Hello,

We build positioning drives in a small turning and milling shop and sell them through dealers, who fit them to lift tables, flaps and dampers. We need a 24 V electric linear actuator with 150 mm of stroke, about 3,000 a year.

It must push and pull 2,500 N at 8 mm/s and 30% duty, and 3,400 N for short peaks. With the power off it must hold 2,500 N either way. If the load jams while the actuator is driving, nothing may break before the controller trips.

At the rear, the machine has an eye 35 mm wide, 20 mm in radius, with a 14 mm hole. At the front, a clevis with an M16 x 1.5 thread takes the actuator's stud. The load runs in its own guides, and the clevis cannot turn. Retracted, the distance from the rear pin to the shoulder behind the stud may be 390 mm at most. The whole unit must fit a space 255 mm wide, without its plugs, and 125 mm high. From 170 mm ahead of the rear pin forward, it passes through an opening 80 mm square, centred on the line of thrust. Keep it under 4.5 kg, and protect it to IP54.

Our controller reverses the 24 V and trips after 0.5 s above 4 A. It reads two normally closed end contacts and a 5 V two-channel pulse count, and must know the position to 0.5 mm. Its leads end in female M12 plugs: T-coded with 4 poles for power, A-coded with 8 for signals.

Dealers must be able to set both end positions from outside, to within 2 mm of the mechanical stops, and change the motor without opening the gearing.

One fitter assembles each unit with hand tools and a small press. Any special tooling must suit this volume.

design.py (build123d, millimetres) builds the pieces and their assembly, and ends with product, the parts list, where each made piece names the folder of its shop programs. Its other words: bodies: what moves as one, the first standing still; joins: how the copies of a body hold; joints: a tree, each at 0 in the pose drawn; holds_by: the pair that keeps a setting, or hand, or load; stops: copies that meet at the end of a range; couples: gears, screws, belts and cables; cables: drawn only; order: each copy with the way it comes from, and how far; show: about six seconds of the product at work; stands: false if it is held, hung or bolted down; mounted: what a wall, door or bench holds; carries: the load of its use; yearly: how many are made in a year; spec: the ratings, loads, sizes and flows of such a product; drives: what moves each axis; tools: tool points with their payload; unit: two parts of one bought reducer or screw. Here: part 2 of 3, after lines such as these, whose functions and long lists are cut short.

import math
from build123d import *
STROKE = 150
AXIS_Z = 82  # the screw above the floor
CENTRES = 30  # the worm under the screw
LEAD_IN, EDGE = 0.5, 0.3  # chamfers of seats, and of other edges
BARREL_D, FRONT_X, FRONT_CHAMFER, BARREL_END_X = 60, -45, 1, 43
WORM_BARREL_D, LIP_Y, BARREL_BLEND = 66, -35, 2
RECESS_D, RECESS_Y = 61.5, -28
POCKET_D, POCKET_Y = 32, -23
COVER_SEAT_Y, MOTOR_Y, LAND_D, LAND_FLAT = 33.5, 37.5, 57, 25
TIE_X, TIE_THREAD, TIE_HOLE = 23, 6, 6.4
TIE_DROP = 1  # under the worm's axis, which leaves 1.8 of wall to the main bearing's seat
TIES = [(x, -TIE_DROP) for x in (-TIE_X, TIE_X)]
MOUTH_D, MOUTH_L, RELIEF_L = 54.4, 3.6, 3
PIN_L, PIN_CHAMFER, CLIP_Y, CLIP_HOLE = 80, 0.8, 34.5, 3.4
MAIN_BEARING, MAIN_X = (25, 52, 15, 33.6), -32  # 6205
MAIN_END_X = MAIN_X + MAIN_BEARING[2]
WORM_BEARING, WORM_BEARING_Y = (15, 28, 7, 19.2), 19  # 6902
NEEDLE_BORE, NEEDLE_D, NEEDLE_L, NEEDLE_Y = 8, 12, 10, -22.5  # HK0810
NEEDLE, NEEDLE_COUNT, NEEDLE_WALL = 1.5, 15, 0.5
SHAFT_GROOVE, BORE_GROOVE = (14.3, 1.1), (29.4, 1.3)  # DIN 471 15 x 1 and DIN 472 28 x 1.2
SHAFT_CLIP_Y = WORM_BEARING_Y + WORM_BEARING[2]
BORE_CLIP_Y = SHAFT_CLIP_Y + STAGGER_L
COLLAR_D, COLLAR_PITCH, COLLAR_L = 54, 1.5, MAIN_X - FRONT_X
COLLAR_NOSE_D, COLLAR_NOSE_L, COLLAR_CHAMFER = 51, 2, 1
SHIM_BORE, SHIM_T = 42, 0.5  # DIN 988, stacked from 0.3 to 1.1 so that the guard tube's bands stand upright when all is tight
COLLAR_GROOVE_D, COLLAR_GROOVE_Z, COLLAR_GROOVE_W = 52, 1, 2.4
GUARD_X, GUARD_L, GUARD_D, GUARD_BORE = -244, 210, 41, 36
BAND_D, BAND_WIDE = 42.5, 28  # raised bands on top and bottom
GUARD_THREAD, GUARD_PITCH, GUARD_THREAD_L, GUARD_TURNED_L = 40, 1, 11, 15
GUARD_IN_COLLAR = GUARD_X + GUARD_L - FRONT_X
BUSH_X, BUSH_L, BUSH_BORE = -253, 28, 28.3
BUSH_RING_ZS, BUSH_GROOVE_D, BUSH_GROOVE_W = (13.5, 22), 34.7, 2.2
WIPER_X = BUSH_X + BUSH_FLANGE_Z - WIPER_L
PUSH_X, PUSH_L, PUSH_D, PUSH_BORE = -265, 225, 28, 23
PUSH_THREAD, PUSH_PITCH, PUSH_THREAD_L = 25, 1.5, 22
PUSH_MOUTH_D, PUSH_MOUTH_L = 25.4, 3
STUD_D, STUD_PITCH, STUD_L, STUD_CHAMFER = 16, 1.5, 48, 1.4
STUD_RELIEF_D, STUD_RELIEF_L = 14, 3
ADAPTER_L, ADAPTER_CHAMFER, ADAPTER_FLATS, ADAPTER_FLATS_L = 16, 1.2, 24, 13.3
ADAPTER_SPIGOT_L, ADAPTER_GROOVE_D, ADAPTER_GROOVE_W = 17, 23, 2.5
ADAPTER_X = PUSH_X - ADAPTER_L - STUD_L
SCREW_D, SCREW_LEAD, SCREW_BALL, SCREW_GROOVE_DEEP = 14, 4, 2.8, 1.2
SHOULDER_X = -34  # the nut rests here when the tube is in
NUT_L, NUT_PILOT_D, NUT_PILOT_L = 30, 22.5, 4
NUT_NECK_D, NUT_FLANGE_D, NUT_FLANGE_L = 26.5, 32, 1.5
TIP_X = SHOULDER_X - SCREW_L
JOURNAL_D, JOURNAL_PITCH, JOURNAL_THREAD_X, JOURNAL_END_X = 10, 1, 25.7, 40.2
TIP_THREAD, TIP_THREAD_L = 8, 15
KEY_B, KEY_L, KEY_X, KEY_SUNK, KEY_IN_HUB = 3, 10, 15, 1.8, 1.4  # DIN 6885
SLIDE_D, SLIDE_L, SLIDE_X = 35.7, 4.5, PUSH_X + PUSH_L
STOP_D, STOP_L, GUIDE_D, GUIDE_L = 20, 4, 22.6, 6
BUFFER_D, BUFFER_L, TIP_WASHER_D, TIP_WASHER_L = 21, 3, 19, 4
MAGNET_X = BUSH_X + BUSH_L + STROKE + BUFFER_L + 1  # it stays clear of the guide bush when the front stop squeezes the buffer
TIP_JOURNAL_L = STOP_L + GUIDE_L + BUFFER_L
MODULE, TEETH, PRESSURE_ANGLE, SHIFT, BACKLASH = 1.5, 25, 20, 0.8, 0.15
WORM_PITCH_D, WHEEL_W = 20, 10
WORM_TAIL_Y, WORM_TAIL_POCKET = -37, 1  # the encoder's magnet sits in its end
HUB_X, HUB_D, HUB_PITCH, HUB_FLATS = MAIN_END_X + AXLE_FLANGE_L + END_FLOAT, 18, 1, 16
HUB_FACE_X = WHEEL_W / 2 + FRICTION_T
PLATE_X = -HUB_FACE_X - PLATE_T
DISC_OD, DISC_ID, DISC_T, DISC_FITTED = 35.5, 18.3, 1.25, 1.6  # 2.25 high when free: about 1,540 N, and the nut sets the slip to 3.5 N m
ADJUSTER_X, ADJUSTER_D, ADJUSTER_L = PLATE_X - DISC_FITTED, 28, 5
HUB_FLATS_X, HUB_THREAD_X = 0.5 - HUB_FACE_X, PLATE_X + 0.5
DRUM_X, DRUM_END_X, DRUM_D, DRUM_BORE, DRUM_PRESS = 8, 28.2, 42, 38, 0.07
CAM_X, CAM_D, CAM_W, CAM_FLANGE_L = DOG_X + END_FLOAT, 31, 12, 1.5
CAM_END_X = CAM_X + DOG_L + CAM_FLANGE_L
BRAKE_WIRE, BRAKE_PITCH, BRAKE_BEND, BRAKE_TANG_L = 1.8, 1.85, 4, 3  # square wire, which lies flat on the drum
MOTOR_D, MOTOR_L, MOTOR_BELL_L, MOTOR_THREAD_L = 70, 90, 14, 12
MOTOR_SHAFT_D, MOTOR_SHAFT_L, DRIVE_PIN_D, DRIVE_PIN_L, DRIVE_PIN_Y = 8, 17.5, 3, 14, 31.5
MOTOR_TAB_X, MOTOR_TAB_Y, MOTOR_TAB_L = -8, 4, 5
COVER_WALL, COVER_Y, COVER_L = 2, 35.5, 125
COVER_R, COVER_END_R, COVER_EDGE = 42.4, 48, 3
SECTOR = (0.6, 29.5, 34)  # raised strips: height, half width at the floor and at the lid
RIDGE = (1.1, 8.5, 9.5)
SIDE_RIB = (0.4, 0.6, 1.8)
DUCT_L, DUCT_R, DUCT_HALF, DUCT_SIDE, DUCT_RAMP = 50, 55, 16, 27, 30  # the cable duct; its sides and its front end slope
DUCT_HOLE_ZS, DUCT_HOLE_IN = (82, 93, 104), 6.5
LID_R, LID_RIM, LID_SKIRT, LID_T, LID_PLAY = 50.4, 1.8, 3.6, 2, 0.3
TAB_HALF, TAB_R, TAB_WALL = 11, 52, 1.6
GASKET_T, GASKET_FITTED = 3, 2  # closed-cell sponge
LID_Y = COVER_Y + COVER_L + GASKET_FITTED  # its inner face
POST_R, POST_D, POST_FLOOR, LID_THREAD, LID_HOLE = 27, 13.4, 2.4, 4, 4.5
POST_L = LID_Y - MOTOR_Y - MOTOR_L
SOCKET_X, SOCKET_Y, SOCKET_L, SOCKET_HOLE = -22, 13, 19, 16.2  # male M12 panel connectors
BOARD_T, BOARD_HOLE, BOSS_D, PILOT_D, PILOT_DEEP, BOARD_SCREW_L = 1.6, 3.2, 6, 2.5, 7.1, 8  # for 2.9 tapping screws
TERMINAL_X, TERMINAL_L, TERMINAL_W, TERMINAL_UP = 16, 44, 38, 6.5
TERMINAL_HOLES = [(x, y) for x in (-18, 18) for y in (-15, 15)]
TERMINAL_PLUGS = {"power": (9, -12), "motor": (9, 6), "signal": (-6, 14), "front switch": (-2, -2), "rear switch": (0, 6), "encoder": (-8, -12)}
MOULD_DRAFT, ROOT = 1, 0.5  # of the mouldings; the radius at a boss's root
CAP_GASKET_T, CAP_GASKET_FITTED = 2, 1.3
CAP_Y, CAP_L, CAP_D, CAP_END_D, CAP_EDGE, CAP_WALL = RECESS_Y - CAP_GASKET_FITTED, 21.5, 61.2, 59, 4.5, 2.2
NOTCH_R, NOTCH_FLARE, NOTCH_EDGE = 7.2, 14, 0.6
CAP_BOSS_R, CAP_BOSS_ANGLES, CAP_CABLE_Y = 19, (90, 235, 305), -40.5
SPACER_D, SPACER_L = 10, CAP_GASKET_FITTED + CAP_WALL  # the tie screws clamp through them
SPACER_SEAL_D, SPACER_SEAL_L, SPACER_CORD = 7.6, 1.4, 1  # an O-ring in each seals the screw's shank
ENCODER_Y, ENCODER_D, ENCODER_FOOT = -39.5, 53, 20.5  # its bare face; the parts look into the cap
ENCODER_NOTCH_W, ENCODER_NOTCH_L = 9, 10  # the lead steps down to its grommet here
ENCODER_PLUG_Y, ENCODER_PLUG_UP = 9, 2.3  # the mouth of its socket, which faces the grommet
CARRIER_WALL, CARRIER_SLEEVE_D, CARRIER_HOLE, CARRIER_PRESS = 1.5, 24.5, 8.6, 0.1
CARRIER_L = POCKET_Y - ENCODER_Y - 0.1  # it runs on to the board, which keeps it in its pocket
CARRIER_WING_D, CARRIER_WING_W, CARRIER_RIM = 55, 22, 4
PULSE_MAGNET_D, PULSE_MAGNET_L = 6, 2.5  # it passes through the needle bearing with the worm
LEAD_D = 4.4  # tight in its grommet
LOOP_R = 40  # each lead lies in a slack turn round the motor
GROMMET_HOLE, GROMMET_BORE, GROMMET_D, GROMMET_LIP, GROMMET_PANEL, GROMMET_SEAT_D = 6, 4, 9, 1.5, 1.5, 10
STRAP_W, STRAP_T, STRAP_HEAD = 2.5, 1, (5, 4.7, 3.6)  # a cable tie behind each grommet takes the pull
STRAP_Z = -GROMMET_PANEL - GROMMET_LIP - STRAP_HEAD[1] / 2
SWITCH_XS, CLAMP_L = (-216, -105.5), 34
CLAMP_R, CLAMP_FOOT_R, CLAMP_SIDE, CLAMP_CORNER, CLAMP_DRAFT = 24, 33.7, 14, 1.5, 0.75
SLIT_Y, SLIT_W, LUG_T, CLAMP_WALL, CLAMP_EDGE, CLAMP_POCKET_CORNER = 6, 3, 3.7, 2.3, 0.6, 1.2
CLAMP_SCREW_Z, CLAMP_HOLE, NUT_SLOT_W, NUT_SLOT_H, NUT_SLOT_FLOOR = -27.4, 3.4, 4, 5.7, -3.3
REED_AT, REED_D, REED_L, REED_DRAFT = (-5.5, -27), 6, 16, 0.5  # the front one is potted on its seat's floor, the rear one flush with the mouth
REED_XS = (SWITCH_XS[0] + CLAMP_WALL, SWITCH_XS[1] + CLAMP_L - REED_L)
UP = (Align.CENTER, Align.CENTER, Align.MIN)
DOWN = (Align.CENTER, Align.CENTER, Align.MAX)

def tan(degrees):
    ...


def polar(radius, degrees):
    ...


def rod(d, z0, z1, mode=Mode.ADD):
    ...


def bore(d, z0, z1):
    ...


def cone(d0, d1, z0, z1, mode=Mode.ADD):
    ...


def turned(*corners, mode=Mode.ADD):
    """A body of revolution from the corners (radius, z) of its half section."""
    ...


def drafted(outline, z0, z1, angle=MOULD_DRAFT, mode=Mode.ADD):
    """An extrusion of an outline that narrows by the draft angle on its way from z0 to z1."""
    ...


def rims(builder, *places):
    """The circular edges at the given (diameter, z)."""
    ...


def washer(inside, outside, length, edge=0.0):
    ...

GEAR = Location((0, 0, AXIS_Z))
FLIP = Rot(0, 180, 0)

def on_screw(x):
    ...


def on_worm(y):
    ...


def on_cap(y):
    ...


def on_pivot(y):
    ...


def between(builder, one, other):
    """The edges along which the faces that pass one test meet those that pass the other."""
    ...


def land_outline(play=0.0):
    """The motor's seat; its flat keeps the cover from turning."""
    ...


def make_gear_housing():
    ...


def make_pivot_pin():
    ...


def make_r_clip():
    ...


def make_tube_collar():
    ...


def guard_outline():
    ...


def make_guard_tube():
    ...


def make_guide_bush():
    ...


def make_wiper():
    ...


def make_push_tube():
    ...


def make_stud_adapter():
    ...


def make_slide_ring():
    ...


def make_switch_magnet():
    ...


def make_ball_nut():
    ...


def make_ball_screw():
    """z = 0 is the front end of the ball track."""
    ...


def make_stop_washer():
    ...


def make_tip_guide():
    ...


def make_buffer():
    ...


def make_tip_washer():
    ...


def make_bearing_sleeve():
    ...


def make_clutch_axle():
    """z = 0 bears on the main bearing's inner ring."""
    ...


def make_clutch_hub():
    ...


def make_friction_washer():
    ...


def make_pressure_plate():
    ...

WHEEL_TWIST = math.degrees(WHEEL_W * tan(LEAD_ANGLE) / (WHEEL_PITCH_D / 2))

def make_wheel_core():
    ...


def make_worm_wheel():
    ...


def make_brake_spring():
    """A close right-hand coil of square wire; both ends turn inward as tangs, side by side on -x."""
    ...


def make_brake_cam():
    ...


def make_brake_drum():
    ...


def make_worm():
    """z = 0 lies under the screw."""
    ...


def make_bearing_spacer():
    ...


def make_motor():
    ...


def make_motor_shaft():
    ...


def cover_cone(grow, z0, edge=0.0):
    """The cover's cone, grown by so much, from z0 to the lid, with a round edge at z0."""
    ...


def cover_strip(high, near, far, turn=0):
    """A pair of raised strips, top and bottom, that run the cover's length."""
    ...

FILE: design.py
def duct_outline(grow=0.0):
    root, half = COVER_R - 8, DUCT_HALF + grow / math.cos(math.radians(DUCT_SIDE))
    corner = math.sqrt(DUCT_R**2 - DUCT_HALF**2)
    at = lambda x: half + (corner - x) * tan(DUCT_SIDE)
    with BuildSketch() as outline:
        Polygon((root, -at(root)), (2 * DUCT_HALF + corner, -at(2 * DUCT_HALF + corner)), (2 * DUCT_HALF + corner, at(2 * DUCT_HALF + corner)), (root, at(root)), align=None)
        Circle(DUCT_R + grow, mode=Mode.INTERSECT)
    return outline.sketch


def duct_body(grow=0.0):
    ramp = Plane((DUCT_R, 0, COVER_L - DUCT_L), x_dir=(0, 1, 0), z_dir=(-tan(DUCT_RAMP), 0, 1))
    with BuildPart() as duct:
        drafted(duct_outline(grow), COVER_L, COVER_L - DUCT_L - 20)
        split(bisect_by=ramp.offset(-grow))
    return duct.part


def duct_hole(z):
    """The seat of a grommet in the duct's underside; its z points out."""
    corner = Vector(math.sqrt(DUCT_R**2 - DUCT_HALF**2), -DUCT_HALF, z)
    out = polar(1, DUCT_SIDE - 90)
    return Plane(corner - polar(DUCT_HOLE_IN, DUCT_SIDE) - out * (COVER_L - z) * tan(MOULD_DRAFT), x_dir=(0, 0, 1), z_dir=out).offset(GROMMET_PANEL - COVER_WALL)


def grommet_seat():
    bore(GROMMET_HOLE, -GROMMET_PANEL - 0.5, 0)
    bore(GROMMET_SEAT_D, 0, GROMMET_LIP)


def cover_room():
    with BuildPart() as room:
        add(cover_cone(-COVER_WALL, COVER_WALL, COVER_EDGE - COVER_WALL))
        add(duct_body(-COVER_WALL))
    return room.part


def make_motor_cover():
    with BuildPart() as cover:
        add(cover_cone(0, 0, COVER_EDGE))
        add(cover_strip(*SECTOR))
        add(cover_strip(*RIDGE))
        add(cover_strip(*SIDE_RIB, turn=90))
        add(duct_body())
        add(cover_room(), mode=Mode.SUBTRACT)
        extrude(land_outline(0.2), COVER_WALL, mode=Mode.SUBTRACT)
        with Locations(*[duct_hole(z) for z in DUCT_HOLE_ZS]):
            grommet_seat()
    return cover.part


def lid_outline(radius, tab_half, tab_r, duct_grow):
    with BuildSketch() as outline:
        Circle(radius)
        Rectangle(2 * tab_half, 2 * tab_r)
        add(duct_outline(duct_grow))
    return outline.sketch


def lid_seat():
    """The cover's end, with play."""
    return lid_outline(COVER_END_R + SECTOR[0] + LID_PLAY, RIDGE[2] + LID_PLAY, TAB_R - TAB_WALL, LID_PLAY)


def make_motor_lid():
    """z = 0 is the inner face; the skirt, posts and bosses point to -z."""
    spread = 2 * POST_L * tan(MOULD_DRAFT)
    with BuildPart() as lid:
        drafted(lid_outline(LID_R, TAB_HALF, TAB_R, LID_RIM), -LID_SKIRT, LID_T)
        drafted(lid_seat(), 0, -LID_SKIRT, -MOULD_DRAFT, Mode.SUBTRACT)
        with Locations((0, -POST_R), (0, POST_R)):  # hollow posts for the screws into the motor
            cone(POST_D, POST_D + spread, -POST_L, 0)
            cone(POST_D - 2 * COVER_WALL, POST_D - 2 * COVER_WALL + spread, POST_FLOOR - POST_L, LID_T, Mode.SUBTRACT)
            bore(LID_HOLE, -POST_L, 0)
        with Locations(*[(TERMINAL_X + x, y) for x, y in TERMINAL_HOLES]):
            cone(BOSS_D, BOSS_D + 0.3, -TERMINAL_UP, 0)
            bore(PILOT_D, -TERMINAL_UP, PILOT_DEEP - TERMINAL_UP)
        with Locations((SOCKET_X, -SOCKET_Y), (SOCKET_X, SOCKET_Y)):
            bore(SOCKET_HOLE, 0, LID_T)
        fillet(rims(lid, (POST_D + spread, 0), (BOSS_D + 0.3, 0), (POST_D - 2 * COVER_WALL, POST_FLOOR - POST_L)), ROOT)
    return lid.part


def make_lid_gasket():
    with BuildPart() as gasket:
        with BuildSketch():
            Circle(COVER_END_R + SECTOR[0])
            add(duct_outline())
            Circle(COVER_END_R + SECTOR[0] - 3.2, mode=Mode.SUBTRACT)
            add(duct_outline(-3.2), mode=Mode.SUBTRACT)
        extrude(amount=GASKET_T)
    return gasket.part


def make_cover_gasket():
    with BuildPart() as gasket:
        with BuildSketch():
            Circle(WORM_BARREL_D / 2 - 0.8)
            add(land_outline(0.2), mode=Mode.SUBTRACT)
        extrude(amount=GASKET_T)
    return gasket.part


def make_terminal_board():
    with BuildPart() as board:
        with BuildSketch():
            RectangleRounded(TERMINAL_L, TERMINAL_W, 2)
            with Locations(*TERMINAL_HOLES):
                Circle(BOARD_HOLE / 2, mode=Mode.SUBTRACT)
        extrude(amount=BOARD_T)
    return board.part


# ---- End cap and encoder


def notch_outlines(grow=0.0):
    """The two flared notches in which the tie screws' heads lie."""
    r, reach = NOTCH_R + grow, 16
    start = polar(r, 90 + NOTCH_FLARE) + Vector(TIE_X, 0)
    end = start + polar(reach, NOTCH_FLARE)
    with BuildSketch() as notches:
        with BuildLine():
            ThreePointArc(start, (TIE_X - r, 0), (start.X, -start.Y))
            Polyline(start, end, (end.X, -end.Y), (start.X, -start.Y))
        make_face()
        mirror(about=Plane.YZ)
    return Pos(0, -TIE_DROP) * notches.sketch


def cap_body(wall):
    """The cap's outside, or with a wall the room in it."""
    top, d = CAP_L - wall, CAP_END_D - 2 * wall
    with BuildPart() as body:
        cone(CAP_D - 2 * wall, d, 0, top)
        fillet(rims(body, (d, top)), CAP_EDGE - wall)
        floor = 0 if wall else CAP_WALL
        drafted(notch_outlines(wall), floor, CAP_L + 1, -MOULD_DRAFT, Mode.SUBTRACT)
        if not wall:
            above = lambda face: face.center().Z > CAP_WALL + 1
            notch = lambda face: above(face) and face.center().Z < CAP_L - CAP_EDGE and abs(face.center().Y) < 2 * NOTCH_R
            fillet(between(body, notch, lambda face: above(face) and not notch(face)), NOTCH_EDGE)
    return body.part


CAP_HOLE = Plane((0, -CAP_D / 2 + (CAP_D - CAP_END_D) / 2 * (CAP_Y - CAP_CABLE_Y) / CAP_L, CAP_Y - CAP_CABLE_Y), x_dir=(1, 0, 0), z_dir=(0, -1, 0)).offset(GROMMET_PANEL - CAP_WALL)


def make_end_cap():
    seat = CAP_Y - ENCODER_Y + BOARD_T
    with BuildPart() as cap:
        add(cap_body(0))
        add(cap_body(CAP_WALL), mode=Mode.SUBTRACT)
        with Locations(*TIES):
            bore(SPACER_D + 0.2, 0, CAP_WALL)
        with Locations(*[polar(CAP_BOSS_R, a) for a in CAP_BOSS_ANGLES]):
            cone(BOSS_D, BOSS_D + 0.4, seat, CAP_L - CAP_WALL)
            bore(PILOT_D, seat, CAP_L - CAP_WALL)
        fillet(rims(cap, (BOSS_D + 0.4, CAP_L - CAP_WALL)), ROOT)
        with Locations(CAP_HOLE):
            grommet_seat()
    return cap.part


def make_cap_gasket():
    with BuildSketch() as window:
        Circle(CAP_D / 2 - 3)
        add(notch_outlines(CAP_WALL), mode=Mode.SUBTRACT)
    with BuildPart() as gasket:
        with BuildSketch():
            Circle(CAP_D / 2)
            add(window.sketch, mode=Mode.SUBTRACT)
            with Locations(*TIES):
                Circle(SPACER_D / 2 - 0.5, mode=Mode.SUBTRACT)  # it hugs the spacers
        extrude(amount=CAP_GASKET_T)
    return gasket.part


def make_cap_carrier():
    """A stepped cup in the housing's pocket that shrouds the magnet and keeps grease off the board."""
    step, w, d = POCKET_Y - RECESS_Y, CARRIER_WALL, POCKET_D + CARRIER_PRESS
    with BuildSketch() as wings:
        Circle(CARRIER_WING_D / 2)
        Rectangle(CARRIER_WING_W, CARRIER_WING_D + 1, mode=Mode.INTERSECT)
    with BuildPart() as carrier:
        drafted(wings.sketch, step, step + CARRIER_RIM)
        cone(CARRIER_WING_D - 2 * w - 0.2, CARRIER_WING_D - 2 * w, step + w, step + CARRIER_RIM, Mode.SUBTRACT)
        rod(d, 0, step)
        chamfer(rims(carrier, (d, 0)), LEAD_IN)
        cone(d - 2 * w - 0.2, d - 2 * w, w, step + w, Mode.SUBTRACT)
        cone(CARRIER_SLEEVE_D, CARRIER_SLEEVE_D - 0.3, w, CARRIER_L)
        cone(CARRIER_SLEEVE_D - 2 * w - 0.4, CARRIER_SLEEVE_D - 2 * w - 0.1, w, CARRIER_L, Mode.SUBTRACT)
        bore(CARRIER_HOLE, 0, w)
        fillet(rims(carrier, (CARRIER_SLEEVE_D, w), (CARRIER_SLEEVE_D - 2 * w - 0.4, w), (d - 2 * w - 0.2, w)), ROOT)
    return carrier.part


def encoder_outline():
    with BuildSketch() as outline:
        Circle(ENCODER_D / 2)
        add(notch_outlines(CAP_WALL + 0.8), mode=Mode.SUBTRACT)
        with Locations((0, -ENCODER_FOOT)):
            Rectangle(ENCODER_D, ENCODER_D, align=(Align.CENTER, Align.MAX), mode=Mode.SUBTRACT)
            RectangleRounded(ENCODER_NOTCH_W, 2 * ENCODER_NOTCH_L, 2, mode=Mode.SUBTRACT)
    return outline.sketch


def make_encoder_board():
    with BuildPart() as board:
        extrude(encoder_outline(), BOARD_T)
        with Locations(*[polar(CAP_BOSS_R, a) for a in CAP_BOSS_ANGLES]):
            bore(BOARD_HOLE, 0, BOARD_T)
    return board.part


def make_pulse_magnet():
    with BuildPart() as magnet:
        rod(PULSE_MAGNET_D, 0, PULSE_MAGNET_L)
        chamfer(magnet.edges().filter_by(GeomType.CIRCLE), 0.2)
    return magnet.part


def make_spacer():
    with BuildPart() as spacer:
        add(washer(TIE_HOLE, SPACER_D, SPACER_L))
        bore(SPACER_SEAL_D, SPACER_L - SPACER_SEAL_L, SPACER_L)
        chamfer(rims(spacer, (SPACER_SEAL_D, SPACER_L)), EDGE)
    return spacer.part


# ---- Limit switch


def clamp_outline(inset=0.0):
    r, foot = CLAMP_R - inset, CLAMP_FOOT_R - inset
    touch = polar(r, -CLAMP_SIDE)
    corner = touch + polar(math.sqrt(foot**2 - r**2), -90 - CLAMP_SIDE)
    with BuildSketch() as outline:
        with BuildLine():
            ThreePointArc(touch, (0, r), (-touch.X, touch.Y))
            Line((-touch.X, touch.Y), (-corner.X, corner.Y))
            ThreePointArc((-corner.X, corner.Y), (0, -foot), corner)
            Line(corner, touch)
        make_face()
        if not inset:
            fillet(outline.vertices().group_by(Axis.Y)[0], CLAMP_CORNER)
    return outline.sketch


def clamp_section():
    """A C that follows the guard tube, with the switch's body on one side of the slit and a lug on the other."""
    with BuildSketch() as beside:
        with Locations((SLIT_Y + SLIT_W + LUG_T, 0)):
            Rectangle(CLAMP_R, 2 * CLAMP_R, align=(Align.MIN, Align.MAX))
        Circle(CLAMP_R, mode=Mode.SUBTRACT)
    with BuildSketch() as section:
        add(clamp_outline())
        add(beside.sketch, mode=Mode.SUBTRACT)
        add(guard_outline(), mode=Mode.SUBTRACT)
        with Locations((SLIT_Y, 0)):
            Rectangle(SLIT_W, 2 * CLAMP_R, align=(Align.MIN, Align.MAX), mode=Mode.SUBTRACT)
    return section.sketch


def clamp_pockets():
    """Open to the rear: the nut's channel, the reed sensor's seat and a pocket in the corner."""
    rear, slot_y = CLAMP_L / 2, SLIT_Y - CLAMP_WALL - NUT_SLOT_W / 2
    with BuildSketch() as corner:
        add(clamp_outline(CLAMP_WALL))
        Circle(GUARD_D / 2 + CLAMP_WALL, mode=Mode.SUBTRACT)
        with Locations((REED_AT[0] - REED_D / 2 - 1.8, 0)):
            Rectangle(4 * CLAMP_R, 4 * CLAMP_R, align=(Align.MIN, Align.CENTER), mode=Mode.SUBTRACT)
        fillet(corner.vertices(), CLAMP_POCKET_CORNER)
    with BuildPart() as pockets:
        drafted(corner.sketch, rear, CLAMP_WALL - rear, CLAMP_DRAFT)
        for wide, high, floor in ((NUT_SLOT_W, NUT_SLOT_H, NUT_SLOT_FLOOR), (NUT_SLOT_W - 0.5, NUT_SLOT_H - 1.4, CLAMP_WALL - rear)):
            with BuildSketch(mode=Mode.PRIVATE) as slot:
                with Locations((slot_y, CLAMP_SCREW_Z)):
                    Rectangle(wide, high)
            drafted(slot.sketch, floor, rear, -CLAMP_DRAFT)
        with Locations(REED_AT):
            cone(REED_D + 0.1, REED_D + 0.1 + 2 * (CLAMP_L - CLAMP_WALL) * tan(REED_DRAFT), CLAMP_WALL - rear, rear)
    return pockets.part


CLAMP_SCREW = Plane((SLIT_Y + SLIT_W + LUG_T, CLAMP_SCREW_Z, 0), x_dir=(0, 0, 1), z_dir=(1, 0, 0))


def make_switch_clamp():
    """z = 0 is its middle, where the mould parts."""
    with BuildPart() as clamp:
        drafted(clamp_section(), 0, CLAMP_L / 2, CLAMP_DRAFT)
        fillet([e for e in clamp.edges().group_by(Axis.Z)[-1] if e.center().X < SLIT_Y - 1 and Vector(e.center().X, e.center().Y).length > BAND_D / 2 + 1], CLAMP_EDGE)
        mirror(about=Plane.XY)
        add(clamp_pockets(), mode=Mode.SUBTRACT)
        with Locations(CLAMP_SCREW):
            bore(CLAMP_HOLE, -LUG_T - SLIT_W - CLAMP_WALL - 0.5, 0)
    return clamp.part


def make_reed_sensor():
    with BuildPart() as sensor:
        rod(REED_D, 0, REED_L)
        fillet(rims(sensor, (REED_D, 0)), 1)
    return sensor.part


# ---- Standard parts


def make_inner_ring(size):
    return washer(size[0], size[3], size[2], 0.3)


def make_outer_ring(size):
    _, outside, wide, shoulder = size
    with BuildPart() as ring:
        add(washer(shoulder + 0.5, outside, wide, 0.3))
        for z in (0, wide - 0.4):  # the seals lie a little below the faces
            bore(outside - 0.42 * (outside - shoulder), z, z + 0.4)
    return ring.part


def make_needle_cup():
    with BuildPart() as cup:
        Cylinder(NEEDLE_D / 2, NEEDLE_L)
        fillet(cup.edges().filter_by(GeomType.CIRCLE), 0.8 * NEEDLE_WALL)  # drawn and rolled over
        Cylinder(NEEDLE_D / 2 - NEEDLE_WALL, NEEDLE_L - 2 * NEEDLE_WALL, mode=Mode.SUBTRACT)
        Cylinder(NEEDLE_BORE / 2 + 0.2 * NEEDLE, NEEDLE_L, mode=Mode.SUBTRACT)  # the lips keep the cage in
    return Pos(0, 0, NEEDLE_L / 2) * cup.part


def make_needles():
    middle, room = (NEEDLE_BORE + NEEDLE) / 2, NEEDLE_L - 2 * NEEDLE_WALL
    with BuildPart() as needles:
        Cylinder(middle + 0.25 * NEEDLE, room - 0.2)  # the cage
        Cylinder(middle - 0.2 * NEEDLE, room, mode=Mode.SUBTRACT)
        with PolarLocations(middle, NEEDLE_COUNT):
            Cylinder(NEEDLE / 2 - 0.01, room - 0.4 * NEEDLE - 0.6)
    return Pos(0, 0, NEEDLE_L / 2) * needles.part


def make_shaft_circlip():
    inner, wide, lug, gap = SHAFT_GROOVE[0] / 2, 2.2, 3.6, 3.3
    with BuildPart() as ring:
        with BuildSketch():
            with Locations((0, 0.2 * wide)):
                Circle(inner + 0.8 * wide)
            Rectangle(3 * gap, 2 * inner, align=(Align.CENTER, Align.MAX))
            Circle(inner + lug, mode=Mode.INTERSECT)
            Circle(inner, mode=Mode.SUBTRACT)
            Rectangle(gap, 2 * inner, align=(Align.CENTER, Align.MAX), mode=Mode.SUBTRACT)
            with Locations((-gap, -inner - 1.2), (gap, -inner - 1.2)):
                Circle(0.85, mode=Mode.SUBTRACT)
        extrude(amount=1)
    return ring.part


def make_bore_circlip():
    outer, wide, lug, gap = BORE_GROOVE[0] / 2, 2.9, 4.8, 5.4
    with BuildSketch() as lugs:
        Rectangle(2.6 * gap, outer, align=(Align.CENTER, Align.MAX))
        Circle(outer - lug, mode=Mode.SUBTRACT)
    with BuildPart() as ring:
        with BuildSketch():
            Circle(outer + wide)
            with Locations((0, -0.2 * wide)):
                Circle(outer - 0.8 * wide, mode=Mode.SUBTRACT)
            add(lugs.sketch)
            Circle(outer, mode=Mode.INTERSECT)
            Rectangle(gap, 2 * outer, align=(Align.CENTER, Align.MAX), mode=Mode.SUBTRACT)
            with Locations(polar(outer - lug + 2, -90 - 23), polar(outer - lug + 2, -90 + 23)):
                Circle(1, mode=Mode.SUBTRACT)
        extrude(amount=1.2)
    return ring.part


def make_disc_spring():
    with BuildPart() as disc:
        turned((DISC_OD / 2, 0), (DISC_OD / 2, DISC_T), (DISC_ID / 2, DISC_FITTED), (DISC_ID / 2, DISC_FITTED - DISC_T))
    return disc.part


def make_adjusting_nut():
    with BuildPart() as nut:
        add(washer(HUB_D, ADJUSTER_D, ADJUSTER_L, 0.5))
        with PolarLocations(ADJUSTER_D / 2, 4):
            Box(4, 4, ADJUSTER_L, align=UP, mode=Mode.SUBTRACT)
    return nut.part


def make_key():
    with BuildPart() as key:
        with BuildSketch():
            SlotOverall(KEY_L, KEY_B)
        extrude(amount=KEY_B)
        chamfer(key.edges().filter_by(Plane.XY), 0.2)
    return key.part


def make_drive_pin():
    with BuildPart() as pin:
        Cylinder(DRIVE_PIN_D / 2, DRIVE_PIN_L)
        chamfer(pin.edges().filter_by(GeomType.CIRCLE), 0.3)
        Cylinder(DRIVE_PIN_D / 2 - 0.6, DRIVE_PIN_L, mode=Mode.SUBTRACT)
        Box(DRIVE_PIN_D, 0.36, DRIVE_PIN_L, align=(Align.MIN, Align.CENTER, Align.CENTER), mode=Mode.SUBTRACT)
    return pin.part


def make_cap_screw(d, length):
    head, key = {3: (5.5, 2.5), 4: (7, 3), 6: (10, 5)}[d]
    with BuildPart() as screw:
        rod(d, -length, 0)
        rod(head, 0, d)
        chamfer(rims(screw, (d, -length), (head, d)), 0.1 * d)
        with BuildSketch(Plane.XY.offset(d)):
            RegularPolygon(key / 2, 6, major_radius=False, rotation=30)
        extrude(amount=-0.55 * d, mode=Mode.SUBTRACT)
    return screw.part


def make_board_screw():
    with BuildPart() as screw:
        turned((0, -BOARD_SCREW_L), (0.3, -BOARD_SCREW_L), (1.45, 2.3 - BOARD_SCREW_L), (1.45, 0), (2.75, 0), (2.75, 1.4), (1.8, 2.4), (0, 2.4))
        with Locations((0, 0, 2.4)):
            for turn in (0, 90):
                Box(2.8, 0.6, 1.3, rotation=(0, 0, turn), align=DOWN, mode=Mode.SUBTRACT)
    return screw.part


def make_nut(d, across, high, collar=0.0):
    with BuildPart() as nut:
        with BuildSketch():
            RegularPolygon(across / 2, 6, major_radius=False)
        extrude(amount=high)
        bevel = across * 0.06
        turned((0, 0), (across / 2, 0), (0.6 * across, bevel), (0.6 * across, high - bevel), (across / 2, high), (0, high), mode=Mode.INTERSECT)
        if collar:
            cone(across - 0.8, across - 2.6, high, high + collar)
        bore(d, 0, high + collar)
    return nut.part


def make_spring_washer():
    with BuildPart() as ring:
        add(washer(6.8, 11.8, 1.6))
        with Locations(Location((5.9, 0, 0.8), (30, 0, 0))):
            Box(5.9, 0.4, 6, mode=Mode.SUBTRACT)
    return ring.part


def make_o_ring(inside, cord=1.5):
    with BuildPart() as ring:
        Torus((inside + cord) / 2, cord / 2)
    return ring.part


def make_grommet():
    with BuildPart() as grommet:
        rod(GROMMET_D, 0, GROMMET_LIP)
        rod(GROMMET_D, -GROMMET_PANEL - GROMMET_LIP, -GROMMET_PANEL)
        fillet(grommet.edges().filter_by(GeomType.CIRCLE), 0.6)
        rod(GROMMET_HOLE, -GROMMET_PANEL, 0)
        bore(GROMMET_BORE, -GROMMET_PANEL - GROMMET_LIP, GROMMET_LIP)
    return grommet.part


def make_cable_tie():
    """The lead runs along y."""
    r, (long, wide, high) = LEAD_D / 2, STRAP_HEAD
    with BuildPart() as tie:
        with Locations((-r - STRAP_T / 2, 0, -r - high / 2)):
            Box(long, wide, high)
            fillet(tie.edges().filter_by(Axis.Z), long / 5)
            fillet(tie.faces().sort_by(Axis.Z)[0].edges(), STRAP_T / 3)
            Box(2 * STRAP_T, STRAP_W + 0.6, high, mode=Mode.SUBTRACT)  # the slot for the tail
            Box(STRAP_T, STRAP_W, high)  # the tail, cut flush
        with BuildSketch(Plane.XZ):
            Circle(r + STRAP_T)
            Rectangle(r + STRAP_T, r + STRAP_T, align=(Align.MAX, Align.MAX))
            Circle(r, mode=Mode.SUBTRACT)
            Rectangle(r, r, align=(Align.MAX, Align.MAX), mode=Mode.SUBTRACT)
        extrude(amount=STRAP_W / 2, both=True)
    return tie.part


def make_socket(contacts, pin):
    """Male M12 panel connector: its flange sits on z = 0, and the live lead's female coupler comes from +z."""
    with BuildPart() as socket:
        rod(16, -15, 0)
        rod(20, 0, 4)
        rod(12, 4, 13)
        chamfer(rims(socket, (20, 4), (12, 13)), 0.4)
        bore(8.5, 4, 13)
        with Locations((0, 4.2, 4)):
            Box(0.8, 1.2, 8, align=UP)  # the coding
        with PolarLocations(2.7, contacts, start_angle=90 + 180 / contacts):
            rod(pin, 4, 10.5)
            rod(pin + 0.4, -SOCKET_L, -15)
    return socket.part


if __name__ == "__main__":
    clip, friction, clamp, reed, grommet, spacer = make_r_clip(), make_friction_washer(), make_switch_clamp(), make_reed_sensor(), make_grommet(), make_spacer()
    tie_screw, lid_screw, clamp_screw, board_screw = make_cap_screw(TIE_THREAD, 80), make_cap_screw(LID_THREAD, 10), make_cap_screw(3, 12), make_board_screw()
    tie_washer, spring_washer, lid_washer, clamp_washer = washer(6.4, 12, 1.6), make_spring_washer(), washer(4.3, 9, 0.8), washer(3.2, 7, 0.5)
    bush_ring, clamp_nut, socket_nut = make_o_ring(BUSH_GROOVE_D), make_nut(3, 5.5, 2.4), make_nut(16, 19, 3)
    ties, tie_ring = [on_cap(RECESS_Y) * Pos(x, y) for x, y in TIES], make_o_ring(TIE_THREAD, SPACER_CORD)
    posts = [on_worm(MOTOR_Y + MOTOR_L + POST_FLOOR) * Pos(0, y) for y in (-POST_R, POST_R)]
    sockets = [on_worm(LID_Y) * Pos(SOCKET_X, y) for y in (-SOCKET_Y, SOCKET_Y)]
    clamps = [on_screw(x + CLAMP_L / 2) for x in SWITCH_XS]
    terminal = on_worm(LID_Y - TERMINAL_UP) * Pos(TERMINAL_X, 0) * FLIP
    encoder = on_cap(ENCODER_Y)
    inlets, cable_tie = [*(on_worm(COVER_Y) * duct_hole(z).location for z in DUCT_HOLE_ZS), on_cap(CAP_Y) * CAP_HOLE.location], make_cable_tie()
    assembly = Compound(children=[
        GEAR * make_gear_housing(),  # Gear housing-1
        on_pivot(0) * make_pivot_pin(),  # Pivot pin-1
        *[on_pivot(y) * clip for y in (-CLIP_Y, CLIP_Y)],  # R-clip
        on_screw(FRONT_X) * make_tube_collar(),  # Tube collar-1
        on_screw(FRONT_X + COLLAR_GROOVE_Z + COLLAR_GROOVE_W / 2) * make_o_ring(COLLAR_GROOVE_D),  # Collar O-ring-1
        on_screw(MAIN_X - SHIM_T) * washer(SHIM_BORE, MAIN_BEARING[1], SHIM_T),  # Collar shim-1
        on_screw(GUARD_X) * make_guard_tube(),  # Guard tube-1
        on_screw(BUSH_X) * make_guide_bush(),  # Guide bush-1
        *[on_screw(BUSH_X + z) * bush_ring for z in BUSH_RING_ZS],  # Bush O-ring
        on_screw(WIPER_X) * make_wiper(),  # Wiper-1
        on_screw(PUSH_X) * make_push_tube(),  # Push tube-1
        on_screw(ADAPTER_X) * make_stud_adapter(),  # Stud adapter-1
        on_screw(PUSH_X + ADAPTER_GROOVE_W / 2) * make_o_ring(ADAPTER_GROOVE_D),  # Adapter O-ring-1
        on_screw(SHOULDER_X - NUT_L) * make_ball_nut(),  # Ball nut-1
        on_screw(SLIDE_X) * make_slide_ring(),  # Slide ring-1
        on_screw(MAGNET_X) * make_switch_magnet(),  # Switch magnet-1
        on_screw(TIP_X) * make_ball_screw(),  # Ball screw-1

        on_screw(TIP_X - STOP_L) * make_stop_washer(),  # Stop washer-1
        on_screw(TIP_X - STOP_L - GUIDE_L) * make_tip_guide(),  # Tip guide-1
        on_screw(TIP_X - TIP_JOURNAL_L) * make_buffer(),  # Buffer-1
        on_screw(TIP_X - TIP_JOURNAL_L - TIP_WASHER_L) * make_tip_washer(),  # Tip washer-1
        on_screw(TIP_X - TIP_JOURNAL_L - TIP_WASHER_L) * FLIP * make_nut(TIP_THREAD, 13, 6.8, 2.4),  # Tip nut-1
        on_screw(SHOULDER_X) * make_bearing_sleeve(),  # Bearing sleeve-1
        on_screw(MAIN_X) * make_inner_ring(MAIN_BEARING),  # Main bearing inner ring-1
        on_screw(MAIN_X) * make_outer_ring(MAIN_BEARING),  # Main bearing outer ring-1
        on_screw(KEY_X) * Location((JOURNAL_D / 2 - KEY_SUNK, 0, 0), (0, 90, 0)) * make_key(),  # Key-1
        on_screw(MAIN_END_X) * make_clutch_axle(),  # Clutch axle-1
        on_screw(HUB_X) * make_clutch_hub(),  # Clutch hub-1
        *[on_screw(x) * friction for x in (WHEEL_W / 2, -HUB_FACE_X)],  # Friction washer
        on_screw(-WHEEL_W / 2) * make_wheel_core(),  # Wheel core-1
        on_screw(-WHEEL_W / 2) * Rot(0, 0, -90 - WHEEL_TWIST / 2) * make_worm_wheel(),  # Worm wheel-1
        on_screw(PLATE_X) * make_pressure_plate(),  # Pressure plate-1
        on_screw(PLATE_X) * FLIP * make_disc_spring(),  # Disc spring-1
        on_screw(ADJUSTER_X) * FLIP * make_adjusting_nut(),  # Adjusting nut-1
        on_screw(DRUM_X) * make_brake_drum(),  # Brake drum-1
        on_screw(CAM_X + BRAKE_WIRE / 2) * make_brake_spring(),  # Brake spring-1
        on_screw(CAM_X) * make_brake_cam(),  # Brake cam-1
        on_screw(CAM_END_X) * make_nut(JOURNAL_D, 16, 8.4, 3),  # Journal nut-1
        on_worm(0) * make_worm(),  # Worm-1
        on_worm(WORM_BEARING_Y) * make_inner_ring(WORM_BEARING),  # Worm bearing inner ring-1
        on_worm(WORM_BEARING_Y) * make_outer_ring(WORM_BEARING),  # Worm bearing outer ring-1
        on_worm(SHAFT_CLIP_Y) * make_shaft_circlip(),  # Shaft circlip-1
        on_worm(SHAFT_CLIP_Y) * make_bearing_spacer(),  # Bearing spacer-1
        on_worm(BORE_CLIP_Y) * make_bore_circlip(),  # Bore circlip-1
        on_worm(NEEDLE_Y) * make_needle_cup(),  # Needle cup-1
        on_worm(NEEDLE_Y) * make_needles(),  # Needles-1
        on_cap(WORM_TAIL_Y + WORM_TAIL_POCKET) * make_pulse_magnet(),  # Pulse magnet-1
        on_worm(MOTOR_Y) * make_motor(),  # Motor-1
        on_worm(MOTOR_Y) * make_motor_shaft(),  # Motor shaft-1
        on_worm(DRIVE_PIN_Y) * Rot(0, 90, 0) * make_drive_pin(),  # Drive pin-1
        on_worm(COVER_Y - GASKET_T) * make_cover_gasket(),  # Cover gasket-1
        on_worm(COVER_Y) * make_motor_cover(),  # Motor cover-1
        on_worm(LID_Y - GASKET_T) * make_lid_gasket(),  # Lid gasket-1
        on_worm(LID_Y) * make_motor_lid(),  # Motor lid-1
        *[place * lid_washer for place in posts],  # Lid washer
        *[place * Pos(0, 0, 0.8) * lid_screw for place in posts],  # Lid screw
        sockets[0] * Pos(0, 0, LID_T) * make_socket(4, 1.5),  # Power socket-1
        sockets[1] * Pos(0, 0, LID_T) * make_socket(8, 0.8),  # Signal socket-1
        *[place * FLIP * socket_nut for place in sockets],  # Socket nut
        terminal * make_terminal_board(),  # Terminal board-1
        *[terminal * Pos(x, y, BOARD_T) * board_screw for x, y in TERMINAL_HOLES],  # Board screw
        on_cap(POCKET_Y) * make_cap_carrier(),  # Cap carrier-1
        on_cap(RECESS_Y) * make_cap_gasket(),  # Cap gasket-1
        on_cap(CAP_Y) * make_end_cap(),  # End cap-1
        encoder * make_encoder_board(),  # Encoder board-1
        *[encoder * Pos(polar(CAP_BOSS_R, a)) * FLIP * board_screw for a in CAP_BOSS_ANGLES],  # Board screw
        *[place * spacer for place in ties],  # Spacer
        *[place * Pos(0, 0, SPACER_L - SPACER_SEAL_L / 2) * tie_ring for place in ties],  # Spacer O-ring
        *[place * Pos(0, 0, SPACER_L) * tie_washer for place in ties],  # Tie washer
        *[place * Pos(0, 0, SPACER_L + 1.6) * spring_washer for place in ties],  # Spring washer
        *[place * Pos(0, 0, SPACER_L + 3.2) * tie_screw for place in ties],  # Tie screw
        *[place * grommet for place in inlets],  # Grommet
        *[place * Location((0, 0, STRAP_Z), (-90, 0, 0)) * cable_tie for place in inlets],  # Cable tie
        *[place * clamp for place in clamps],  # Switch clamp
        *[on_screw(x) * Pos(*REED_AT) * reed for x in REED_XS],  # Reed sensor
        *[place * CLAMP_SCREW.location * clamp_washer for place in clamps],  # Clamp washer
        *[place * CLAMP_SCREW.offset(0.5).location * clamp_screw for place in clamps],  # Clamp screw
        *[place * CLAMP_SCREW.offset(-LUG_T - SLIT_W - CLAMP_WALL).location * FLIP * clamp_nut for place in clamps],  # Clamp nut
    ])


# ---- The product


def spot(place, x=0.0, y=0.0, z=0.0):
    return [round(v, 2) for v in (place * Pos(x, y, z)).position]


def way(place, sign=1):
    return [round(v, 3) for v in Plane(place).z_dir * sign]


def via(x, y, z, *heading):
    return ["frame", spot(GEAR, x, y, z), list(heading)]


def thread(male, d, pitch, z0, z1, x=0.0, y=0.0):
    return {"male": male, "d": d, "pitch": pitch, "from": [x, y, z0], "to": [x, y, z1]}


def made(folder, material, finish, **more):
    return {"folder": folder, "material": material, "finish": finish, **more}


def unit(name, material, finish, grams, **more):
    return {"bought": name, "material": material, "finish": finish, "grams": grams, **more}


def copies(name, count, first=1):
    return [f"{name}-{k}" for k in range(first, first + count)]


def put(names, come_from=None, travel=40, **more):
    names = [names] if isinstance(names, str) else names
    step = {"put": [n if n.startswith("@") or n[-1].isdigit() else f"{n}-1" for n in names], **more}
    return {**step, "from": come_from, "travel": travel} if come_from else step


def on_plug(name, aside=0.0, lean=0.0):
    """Where a lead meets its plug on the terminal board."""
    x, y = TERMINAL_PLUGS[name]
    return ["frame", spot(on_worm(LID_Y - TERMINAL_UP) * Pos(TERMINAL_X, 0) * FLIP, x + aside, y, BOARD_T + 3), [lean, 1, 0]]


def into_duct(k, plug, *behind):
    """A lead's way from under the motor cover, through grommet and tie k and round the motor to its plug; the slack lets the lid come off."""
    hole = on_worm(COVER_Y) * duct_hole(DUCT_HOLE_ZS[k]).location
    held = [["frame", spot(hole, z=z), way(hole, -1)] for z in (GROMMET_LIP, STRAP_Z)]
    start, end = COVER_Y + DUCT_HOLE_ZS[k], MOTOR_Y + MOTOR_L + 3.5 + 5 * k
    turn = [on_worm(start + (end - start) * n / 4) * Rot(0, 0, 30 + 60 * n) * Pos(LOOP_R, 0) * Rot(-90, 0, 0) for n in range(5)]
    return [["frame", spot(hole, -21, 0, 19 + 5 * k), MOTOR_SIDE], *held, *(["frame", spot(place), way(place)] for place in turn), *behind, on_plug(plug)]


def from_motor(side):
    """A core's slack loop from a brush terminal to the motor's plug."""
    tab = on_worm(MOTOR_Y + MOTOR_L + MOTOR_TAB_L / 2) * Pos(MOTOR_TAB_X, side * MOTOR_TAB_Y)
    return [["frame", spot(tab), REAR], ["frame", spot(tab, -22, 9 * side), [0, 0, side]], ["frame", spot(tab, -12, 18 * side), FRONT],
            ["frame", spot(tab, 4, 3 * side, 4), [-1, 0.7, -0.6 * side]], on_plug("motor", 2 * side)]


def from_socket(y, plug, aside=0.0):
    """A lead's loop from the pins of a socket to its plug."""
    pins = on_worm(LID_Y + LID_T - SOCKET_L) * Pos(SOCKET_X + aside, y)
    return [["frame", spot(pins), CAP_SIDE], ["frame", spot(pins, 14, 0, aside - 9), FRONT], on_plug(plug, aside, -0.5)]


def from_reed(k):
    return via(REED_XS[k] + REED_L, *REED_AT, 1, 0, 0)


FRONT, REAR, MOTOR_SIDE, CAP_SIDE, ABOVE = [-1, 0, 0], [1, 0, 0], [0, 1, 0], [0, -1, 0], [0, 0, 1]
BALL_SCREW = "ball screw and nut 14 x 4, nut with M25 x 1.5 nose, track 180 long, 8.4 kN"
DC_MOTOR = "brushed DC motor 70 x 90, 24 V 100 W, 3000 rpm, 0.32 N m, 5.5 A"
NEEDLE_BEARING = "drawn cup needle bearing HK0810, 8 x 12 x 10"
BLACK, GREY = "#1c1c1c plastic", "#6c6c6e paint"
CORES = ((1, "red plastic"), (-1, "blue plastic"))
FLOOR_RUN = 2.3 - AXIS_Z
PLUG_Y = ENCODER_Y - BOARD_T - ENCODER_PLUG_UP
RATED, PEAK = 2500, 3400

product = {
    "name": "Right-angle ball screw actuator, 24 V, 150 mm stroke",
    "yearly": 3000,
    "pieces": {
        "Gear housing": made("gear_housing", "aluminium A356", GREY, threads=[
            {"male": False, "d": COLLAR_D, "pitch": COLLAR_PITCH, "from": [FRONT_X + MOUTH_L, 0, 0], "to": [MAIN_X + LEAD_IN - RELIEF_L, 0, 0]}]),
        "Pivot pin": made("pivot_pin", "stainless steel 303", "stainless steel"),
        "Tube collar": made("tube_collar", "free-cutting steel 11SMnPb30", "zinc steel", threads=[
            thread(True, COLLAR_D, COLLAR_PITCH, COLLAR_GROOVE_Z + COLLAR_GROOVE_W, COLLAR_L - COLLAR_NOSE_L), thread(False, GUARD_THREAD, GUARD_PITCH, 0, GUARD_IN_COLLAR - 2 * GUARD_PITCH)]),
        "Guard tube": made("guard_tube", "aluminium 6063-T6", "aluminium", threads=[thread(True, GUARD_THREAD, GUARD_PITCH, GUARD_L - GUARD_THREAD_L, GUARD_L)]),
        "Guide bush": made("guide_bush", "acetal (POM)", BLACK),
        "Wiper": made("wiper", "rubber NBR", "black rubber"),
        "Push tube": made("push_tube", "structural steel S355", "nickel", threads=[
            thread(False, PUSH_THREAD, PUSH_PITCH, PUSH_MOUTH_L, PUSH_THREAD_L), thread(False, PUSH_THREAD, PUSH_PITCH, PUSH_L - PUSH_THREAD_L, PUSH_L)]),
        "Stud adapter": made("stud_adapter", "stainless steel 303", "stainless steel", threads=[
            thread(True, STUD_D, STUD_PITCH, 0, STUD_L - STUD_RELIEF_L), thread(True, PUSH_THREAD, PUSH_PITCH, STUD_L + ADAPTER_L + ADAPTER_GROOVE_W, STUD_L + ADAPTER_L + ADAPTER_SPIGOT_L)]),
        "Slide ring": made("slide_ring", "acetal (POM)", "#e6e4d6 plastic"),
        "Stop washer": made("stop_washer", "free-cutting steel 11SMnPb30", "steel"),
        "Tip guide": made("tip_guide", "acetal (POM)", "#e6e4d6 plastic"),
        "Buffer": made("buffer", "rubber NBR", "black rubber"),
        "Tip washer": made("tip_washer", "free-cutting steel 11SMnPb30", "steel"),
        "Bearing sleeve": made("bearing_sleeve", "steel C45", "steel"),
        "Clutch axle": made("clutch_axle", "steel C45", "steel"),
        "Clutch hub": made("clutch_hub", "alloy steel 42CrMo4", "steel", threads=[thread(True, HUB_D, HUB_PITCH, 0, HUB_THREAD_X - HUB_X)]),
        "Friction washer": made("friction_washer", "phenolic laminate", "#6b4a2b plastic"),
        "Pressure plate": made("pressure_plate", "steel C45", "steel"),
        "Worm wheel": made("worm_wheel", "acetal (POM)", "#55565a plastic"),
        "Wheel core": made("wheel_core", "steel C45", "steel"),
        "Brake spring": made("brake_spring", "spring steel", "steel"),
        "Brake cam": made("brake_cam", "alloy steel 42CrMo4", "steel"),
        "Brake drum": made("brake_drum", "bearing steel 100Cr6", "steel"),
        "Bearing spacer": made("bearing_spacer", "free-cutting steel 11SMnPb30", "steel"),
        "Worm": made("worm", "case-hardening steel 16MnCr5", "steel"),
        "Motor cover": made("motor_cover", "PA6-GF30", BLACK),
        "Motor lid": made("motor_lid", "PA6-GF30", BLACK),
        "Cover gasket": made("cover_gasket", "foam", "black foam"),
        "Lid gasket": made("lid_gasket", "foam", "black foam"),
        "Terminal board": made("terminal_board", "FR4", "green"),
        "End cap": made("end_cap", "PA6-GF30", BLACK),
        "Cap carrier": made("cap_carrier", "PA6-GF30", "#8a8a8a plastic"),
        "Cap gasket": made("cap_gasket", "foam", "black foam"),
        "Encoder board": made("encoder_board", "FR4", "green"),
        "Spacer": made("spacer", "free-cutting steel 11SMnPb30", "zinc steel"),
        "Switch clamp": made("switch_clamp", "PA6-GF30", BLACK),
        "Motor": unit(DC_MOTOR, "steel", "zinc steel", 750, threads=[
            *(thread(False, TIE_THREAD, 1, 0, MOTOR_THREAD_L, x, y) for x, y in TIES),
            *(thread(False, LID_THREAD, 0.7, MOTOR_L - MOTOR_THREAD_L, MOTOR_L, y=y) for y in (-POST_R, POST_R))]),
        "Motor shaft": unit(DC_MOTOR, "steel", "steel", 400),
        "Ball screw": unit(BALL_SCREW, "bearing steel", "bright steel", 239, threads=[
            thread(True, TIP_THREAD, 1.25, -TIP_JOURNAL_L - TIP_THREAD_L, -TIP_JOURNAL_L), thread(True, JOURNAL_D, JOURNAL_PITCH, JOURNAL_THREAD_X - TIP_X, JOURNAL_END_X - TIP_X)]),
        "Ball nut": unit(BALL_SCREW, "bearing steel", "bright steel", 78, threads=[thread(True, PUSH_THREAD, PUSH_PITCH, NUT_PILOT_L, NUT_L - NUT_FLANGE_L - SLIDE_L - 2)]),
        "Main bearing inner ring": {"bought": "BEARING 6205"},
        "Main bearing outer ring": {"bought": "BEARING 6205"},
        "Worm bearing inner ring": {"bought": "BEARING 6902"},
        "Worm bearing outer ring": {"bought": "BEARING 6902"},
        "Needle cup": unit(NEEDLE_BEARING, "case-hardened sheet steel", "bright steel", 1.65),
        "Needles": unit(NEEDLE_BEARING, "bearing steel 100Cr6 needles in a steel cage", "bright steel", 1.35),
        "Shaft circlip": unit("shaft circlip DIN 471 15 x 1, groove 14.3 x 1.1", "spring steel", "blackened spring steel", 0.7, flexible=True),
        "Bore circlip": unit("bore circlip DIN 472 28 x 1.2, groove 29.4 x 1.3", "spring steel", "blackened spring steel", 1.8, flexible=True),
        "Key": unit("parallel key DIN6885 A 3 x 3 x 10, steel C45", "steel C45", "bright steel", 0.65),
        "Drive pin": unit("slotted spring pin ISO 8752 3 x 14, heavy duty, 6.32 kN", "spring steel", "oiled spring steel", 0.5, flexible=True),
        "Disc spring": unit("disc spring 35.5 x 18.3 x 1.25 to DIN 2093 series B, 2.25 high when free, drawn pressed to 1.6 with 1540 N", "spring steel 51CrV4", "phosphated, dark grey", 7.1),
        "Adjusting nut": unit("self-locking slotted nut M18 x 1, 28 x 5", "steel", "steel", 13, threads=[thread(False, HUB_D, HUB_PITCH, 0, ADJUSTER_L)]),
        "Collar shim": unit("shim ring 42 x 52 x 0.5, steel, DIN 988", "steel", "bright steel", 2.9),
        "Journal nut": {"bought": "ISO10511 M10x1"},
        "Tip nut": {"bought": "ISO7040 M8"},
        "R-clip": unit("R-clip 3 mm, for 14 mm pin, zinc-plated", "spring steel", "zinc steel", 4.8),
        "Switch magnet": unit("ring magnet 35 x 28.1 x 6, magnetised along, bonded neodymium", "bonded neodymium magnet", "#303030 plastic", 12),
        "Pulse magnet": unit("disc magnet 6 x 2.5, magnetised across, neodymium", "neodymium magnet", "nickel", 0.5),
        "Reed sensor": unit("potted reed sensor 6 x 16, normally closed, 30 V 0.25 A", "plastic", "black plastic", 1),
        "Power socket": unit("male circular connector M12 T, 4 pins, panel, front mount, 63 V, 12 A", "brass, nickel plated", "nickel", 21, threads=[thread(True, 16, 1.5, -15, 0)]),
        "Signal socket": unit("male circular connector M12 A, 8 pins, panel, front mount, 30 V, 2 A", "brass, nickel plated", "nickel", 21, threads=[thread(True, 16, 1.5, -15, 0)]),
        "Socket nut": unit("hex lock nut M16x1.5, 19 across flats, 3 high", "brass, nickel plated", "nickel", 2.8, threads=[thread(False, 16, 1.5, 0, 3)]),
        "Grommet": unit("rubber grommet for a 6 mm hole, 6 x 4, 1.5 mm panel", "rubber", "black rubber", 0.23, flexible=True),
        "Cable tie": unit("nylon cable tie 2.5 x 100, 80 N, closed round a 4.4 mm lead", "pa66", "black plastic", 0.3),
        "Collar O-ring": {"bought": "ORING 52x1.5"},
        "Bush O-ring": {"bought": "ORING 34.7x1.5"},
        "Adapter O-ring": {"bought": "ORING 23x1.5"},
        "Spacer O-ring": {"bought": "ORING 6x1"},
        "Tie screw": {"bought": "ISO4762 M6x80", "finish": "zinc steel"},
        "Tie washer": {"bought": "ISO7089 M6"},
        "Spring washer": unit("spring lock washer M6, DIN 127 B, 6.1 x 11.8 x 1.6", "zinc steel", "zinc steel", 0.9),
        "Lid screw": {"bought": "ISO4762 M4x10"},
        "Lid washer": {"bought": "NYLON M4"},
        "Board screw": {"bought": "TAPPING 2.9x8"},
        "Clamp screw": {"bought": "ISO4762 M3x12"},
        "Clamp washer": {"bought": "ISO7089 M3"},
        "Clamp nut": {"bought": "ISO4032 M3"},
    },
    "bodies": {
        "frame": ["Gear housing-1"],
        "rod": [f"{n}-1" for n in ("Push tube", "Stud adapter", "Adapter O-ring", "Ball nut", "Slide ring", "Switch magnet")],
        "screw": [*copies("Friction washer", 2), *(f"{n}-1" for n in (
            "Ball screw", "Stop washer", "Tip guide", "Buffer", "Tip washer", "Tip nut", "Bearing sleeve", "Main bearing inner ring", "Key", "Clutch axle", "Clutch hub",
            "Wheel core", "Worm wheel", "Pressure plate", "Disc spring", "Adjusting nut", "Brake spring", "Brake cam", "Journal nut"))],
        "worm": [f"{n}-1" for n in ("Worm", "Worm bearing inner ring", "Shaft circlip", "Needles", "Pulse magnet", "Motor shaft", "Drive pin")],
        "pin": ["Pivot pin-1", *copies("R-clip", 2)],
    },
    "joins": [
        ["Tube collar-1", "Gear housing-1", "glue"],  # these four threads are tightened home, and medium-strength anaerobic sealant locks and seals them
        ["Guard tube-1", "Tube collar-1", "glue"],
        ["Push tube-1", "Ball nut-1", "glue"],
        ["Stud adapter-1", "Push tube-1", "glue"],
        ["Worm wheel-1", "Wheel core-1", "press"],
        ["Brake drum-1", "Gear housing-1", "press"],
        ["Main bearing inner ring-1", "Bearing sleeve-1", "press"],
        ["Worm bearing inner ring-1", "Worm-1", "press"],
        ["Needle cup-1", "Gear housing-1", "press"],
        ["Cap carrier-1", "Gear housing-1", "press"],  # a light fit that centres it; the encoder board keeps it in
        ["Drive pin-1", "Motor shaft-1", "press"],
        ["Guide bush-1", "Guard tube-1", "snap"],
        ["Wiper-1", "Guide bush-1", "snap"],
        ["Shaft circlip-1", "Worm-1", "snap"],
        ["Bore circlip-1", "Gear housing-1", "snap"],
        *([clip, "Pivot pin-1", "snap"] for clip in copies("R-clip", 2)),
        *([grommet, "Motor cover-1", "snap"] for grommet in copies("Grommet", 3)),
        ["Grommet-4", "End cap-1", "snap"],
        ["Switch magnet-1", "Push tube-1", "glue"],
        ["Pulse magnet-1", "Worm-1", "glue"],
        *([f"Reed sensor-{k}", f"Switch clamp-{k}", "glue"] for k in (1, 2)),
        *([clamp, "Guard tube-1", "clamp"] for clamp in copies("Switch clamp", 2)),
    ],
    "joints": [
        {"name": "stroke", "type": "slide", "on": "frame", "moves": "rod", "at": spot(on_screw(GUARD_X)), "axis": FRONT, "range": [0, STROKE]},
        {"name": "screw", "type": "hinge", "on": "frame", "moves": "screw", "at": spot(GEAR), "axis": REAR, "holds_by": ["Brake spring-1", "Brake drum-1"]},
        {"name": "worm", "type": "hinge", "on": "frame", "moves": "worm", "at": spot(on_worm(0)), "axis": MOTOR_SIDE},
        {"name": "pivot", "type": "hinge", "on": "frame", "moves": "pin", "at": spot(on_pivot(0)), "axis": MOTOR_SIDE},
    ],
    "stops": [
        {"joint": "stroke", "at": 0, "between": ["Ball nut-1", "Bearing sleeve-1"]},
        {"joint": "stroke", "at": STROKE, "between": ["Ball nut-1", "Stop washer-1"]},
    ],
    "couples": [
        {"follows": "screw", "drive": "stroke", "ratio": 360 / SCREW_LEAD, "between": ["Ball screw-1", "Ball nut-1"], "unit": True},
        {"follows": "worm", "drive": "screw", "ratio": -TEETH, "between": ["Worm-1", "Worm wheel-1"]},
    ],
    # With the drag of brake and seals the wheel needs 2.1 N m for the rated 2,500 N and 2.7 for the peak, pushing or pulling, at 30% duty.
    # The motor gives 0.32 N m x 25 x 0.5 = 4 N m there at 5.5 A. The controller cuts it after 0.5 s over 4 A (2.9 N m), so the clutch, at 3.5 N m, slips only under a shock.
    # 2,500 N turns the screw back with 1.43 N m, which the brake holds either way without clutch, wheel or worm.
    "drives": [{"joint": "stroke", "by": ["Motor-1", "Motor shaft-1"], "rated": RATED, "peak": PEAK, "speed": 8, "brake": True}],
    "tools": [{"on": "Stud adapter-1", "at": spot(on_screw(ADAPTER_X + STUD_L)), "payload_kg": 153}],
    "carries": [{"on": ["Stud adapter-1"], "newtons": RATED, "way": REAR}],
    # Rails, all from the separate controller, whose fuse and stop button cut the 24 V:
    #   24 V, 5.5 A (10 A at the start), reversed for direction, with the overcurrent trip: power socket, terminal board with its suppressor, motor
    #   5 V, 20 mA: signal socket, terminal board, encoder lead, Hall latch; channels A and B return the same way; the count is zeroed at the rear switch, and again after a trip
    #   two reed contacts, 5 V, 5 mA each: their leads, terminal board, signal socket, the controller's limit inputs; each blocks its own direction only
    #   the brake is mechanical and has no lead
    "cables": [
        {"d": LEAD_D, "finish": "black rubber", "through": [
            via(0, PLUG_Y, ENCODER_PLUG_Y - CENTRES, 0, 0, -1), via(0, PLUG_Y, -38, 0, 0, -1), via(0, CAP_CABLE_Y, -53, 0, 0, -1),
            via(0, CAP_CABLE_Y, -61, 0, 0, -1), via(-6, -35, -74, -0.4, 0.75, -0.5),
            via(-15, -19, FLOOR_RUN + 0.2, -0.4, 1, -0.05), via(-18, 3, FLOOR_RUN, 0, 1, 0), via(-18, 75, FLOOR_RUN, 0, 1, 0), *into_duct(2, "encoder", via(-21, 141, -56, -0.5, 0.1, 1))]},
        {"d": LEAD_D, "finish": "black rubber", "through": [
            from_reed(0), via(-152, -3.5, -27, 1, 0.1, 0), via(-128, 7, -28.5, 1, 0.55, -0.08), via(-92, 23, -34, 1, 0.6, -0.25), via(-60, 70, -60, 0.1, 1, -0.2),
            *into_duct(0, "front switch", via(-19, 132, -48, -0.1, 0.2, 1))]},
        {"d": LEAD_D, "finish": "black rubber", "through": [
            from_reed(1), via(-55, 9.5, -35, 0, 1, -0.6), via(-54, 75, -66, 0, 1, -0.15),
            *into_duct(1, "rear switch", via(-27, 136, -44, 0, 0, 1))]},
        *({"d": 2, "finish": colour, "through": from_motor(side)} for side, colour in CORES),
        *({"d": 2, "finish": colour, "through": from_socket(-SOCKET_Y, "power", 2 * side)} for side, colour in CORES),
        {"d": 3, "finish": "grey plastic", "through": from_socket(SOCKET_Y, "signal")},
    ],
    "order": [
        {"group": "wheel", "steps": [put("Wheel core"), put("Worm wheel", FRONT, 15)]},
        {"group": "clutch", "steps": [
            put("Clutch hub"), put("Friction washer-1", FRONT), put("@wheel", FRONT), put("Friction washer-2", FRONT),
            put("Pressure plate", FRONT), put("Disc spring", FRONT), put("Adjusting nut", FRONT)]},
        {"group": "main bearing", "steps": [put("Bearing sleeve"), put(["Main bearing inner ring", "Main bearing outer ring"], REAR)]},
        {"group": "push tube", "steps": [put("Push tube"), put("Switch magnet", REAR, 50)]},
        {"group": "adapter", "steps": [put("Stud adapter"), put("Adapter O-ring", REAR, 25)]},
        {"group": "screw", "steps": [
            put(["Ball screw", "Ball nut"]), put("@main bearing", REAR, 80), put("Clutch axle", REAR, 65), put("@clutch", REAR, 60), put("Key", MOTOR_SIDE, 25),
            put("Brake spring", REAR),  # greased, and wound up by its tangs, which then rest on the dogs; their round backs centre the coil
            put("Brake cam", REAR), put("Journal nut", REAR),
            put("Slide ring", FRONT, 220), put("Stop washer", FRONT), put("Tip guide", FRONT), put("Buffer", FRONT), put("Tip washer", FRONT), put("Tip nut", FRONT),
            put("@push tube", FRONT, 220),
            put("@adapter", FRONT)]},  # with the nut run forward, 20 N m between its spanner holes and the adapter's flats tightens both ends of the tube
        {"group": "collar", "steps": [put("Tube collar"), put("Collar O-ring", FRONT, 10)]},
        {"group": "bush", "steps": [put("Guide bush"), put("Bush O-ring-1", REAR, 20), put("Bush O-ring-2", REAR, 20), put("Wiper", FRONT, 10)]},
        {"group": "guard", "steps": [put("Guard tube"), put("@collar", REAR), put("@bush", FRONT)]},  # held by its bands, the tube goes home on the collar's shoulder with 40 N m
        {"group": "worm", "steps": [
            put("Worm"), put(["Worm bearing inner ring", "Worm bearing outer ring"], MOTOR_SIDE), put("Shaft circlip", MOTOR_SIDE, 15), put("Pulse magnet", CAP_SIDE, 10)]},
        {"group": "motor", "steps": [put(["Motor", "Motor shaft"]), put("Drive pin", REAR, 20)]},
        {"group": "cover", "steps": [put("Motor cover"), put(copies("Grommet", 3), way(on_worm(COVER_Y) * duct_hole(0).location), 10),
                                     put(copies("Cable tie", 3), in_place="tied")]},
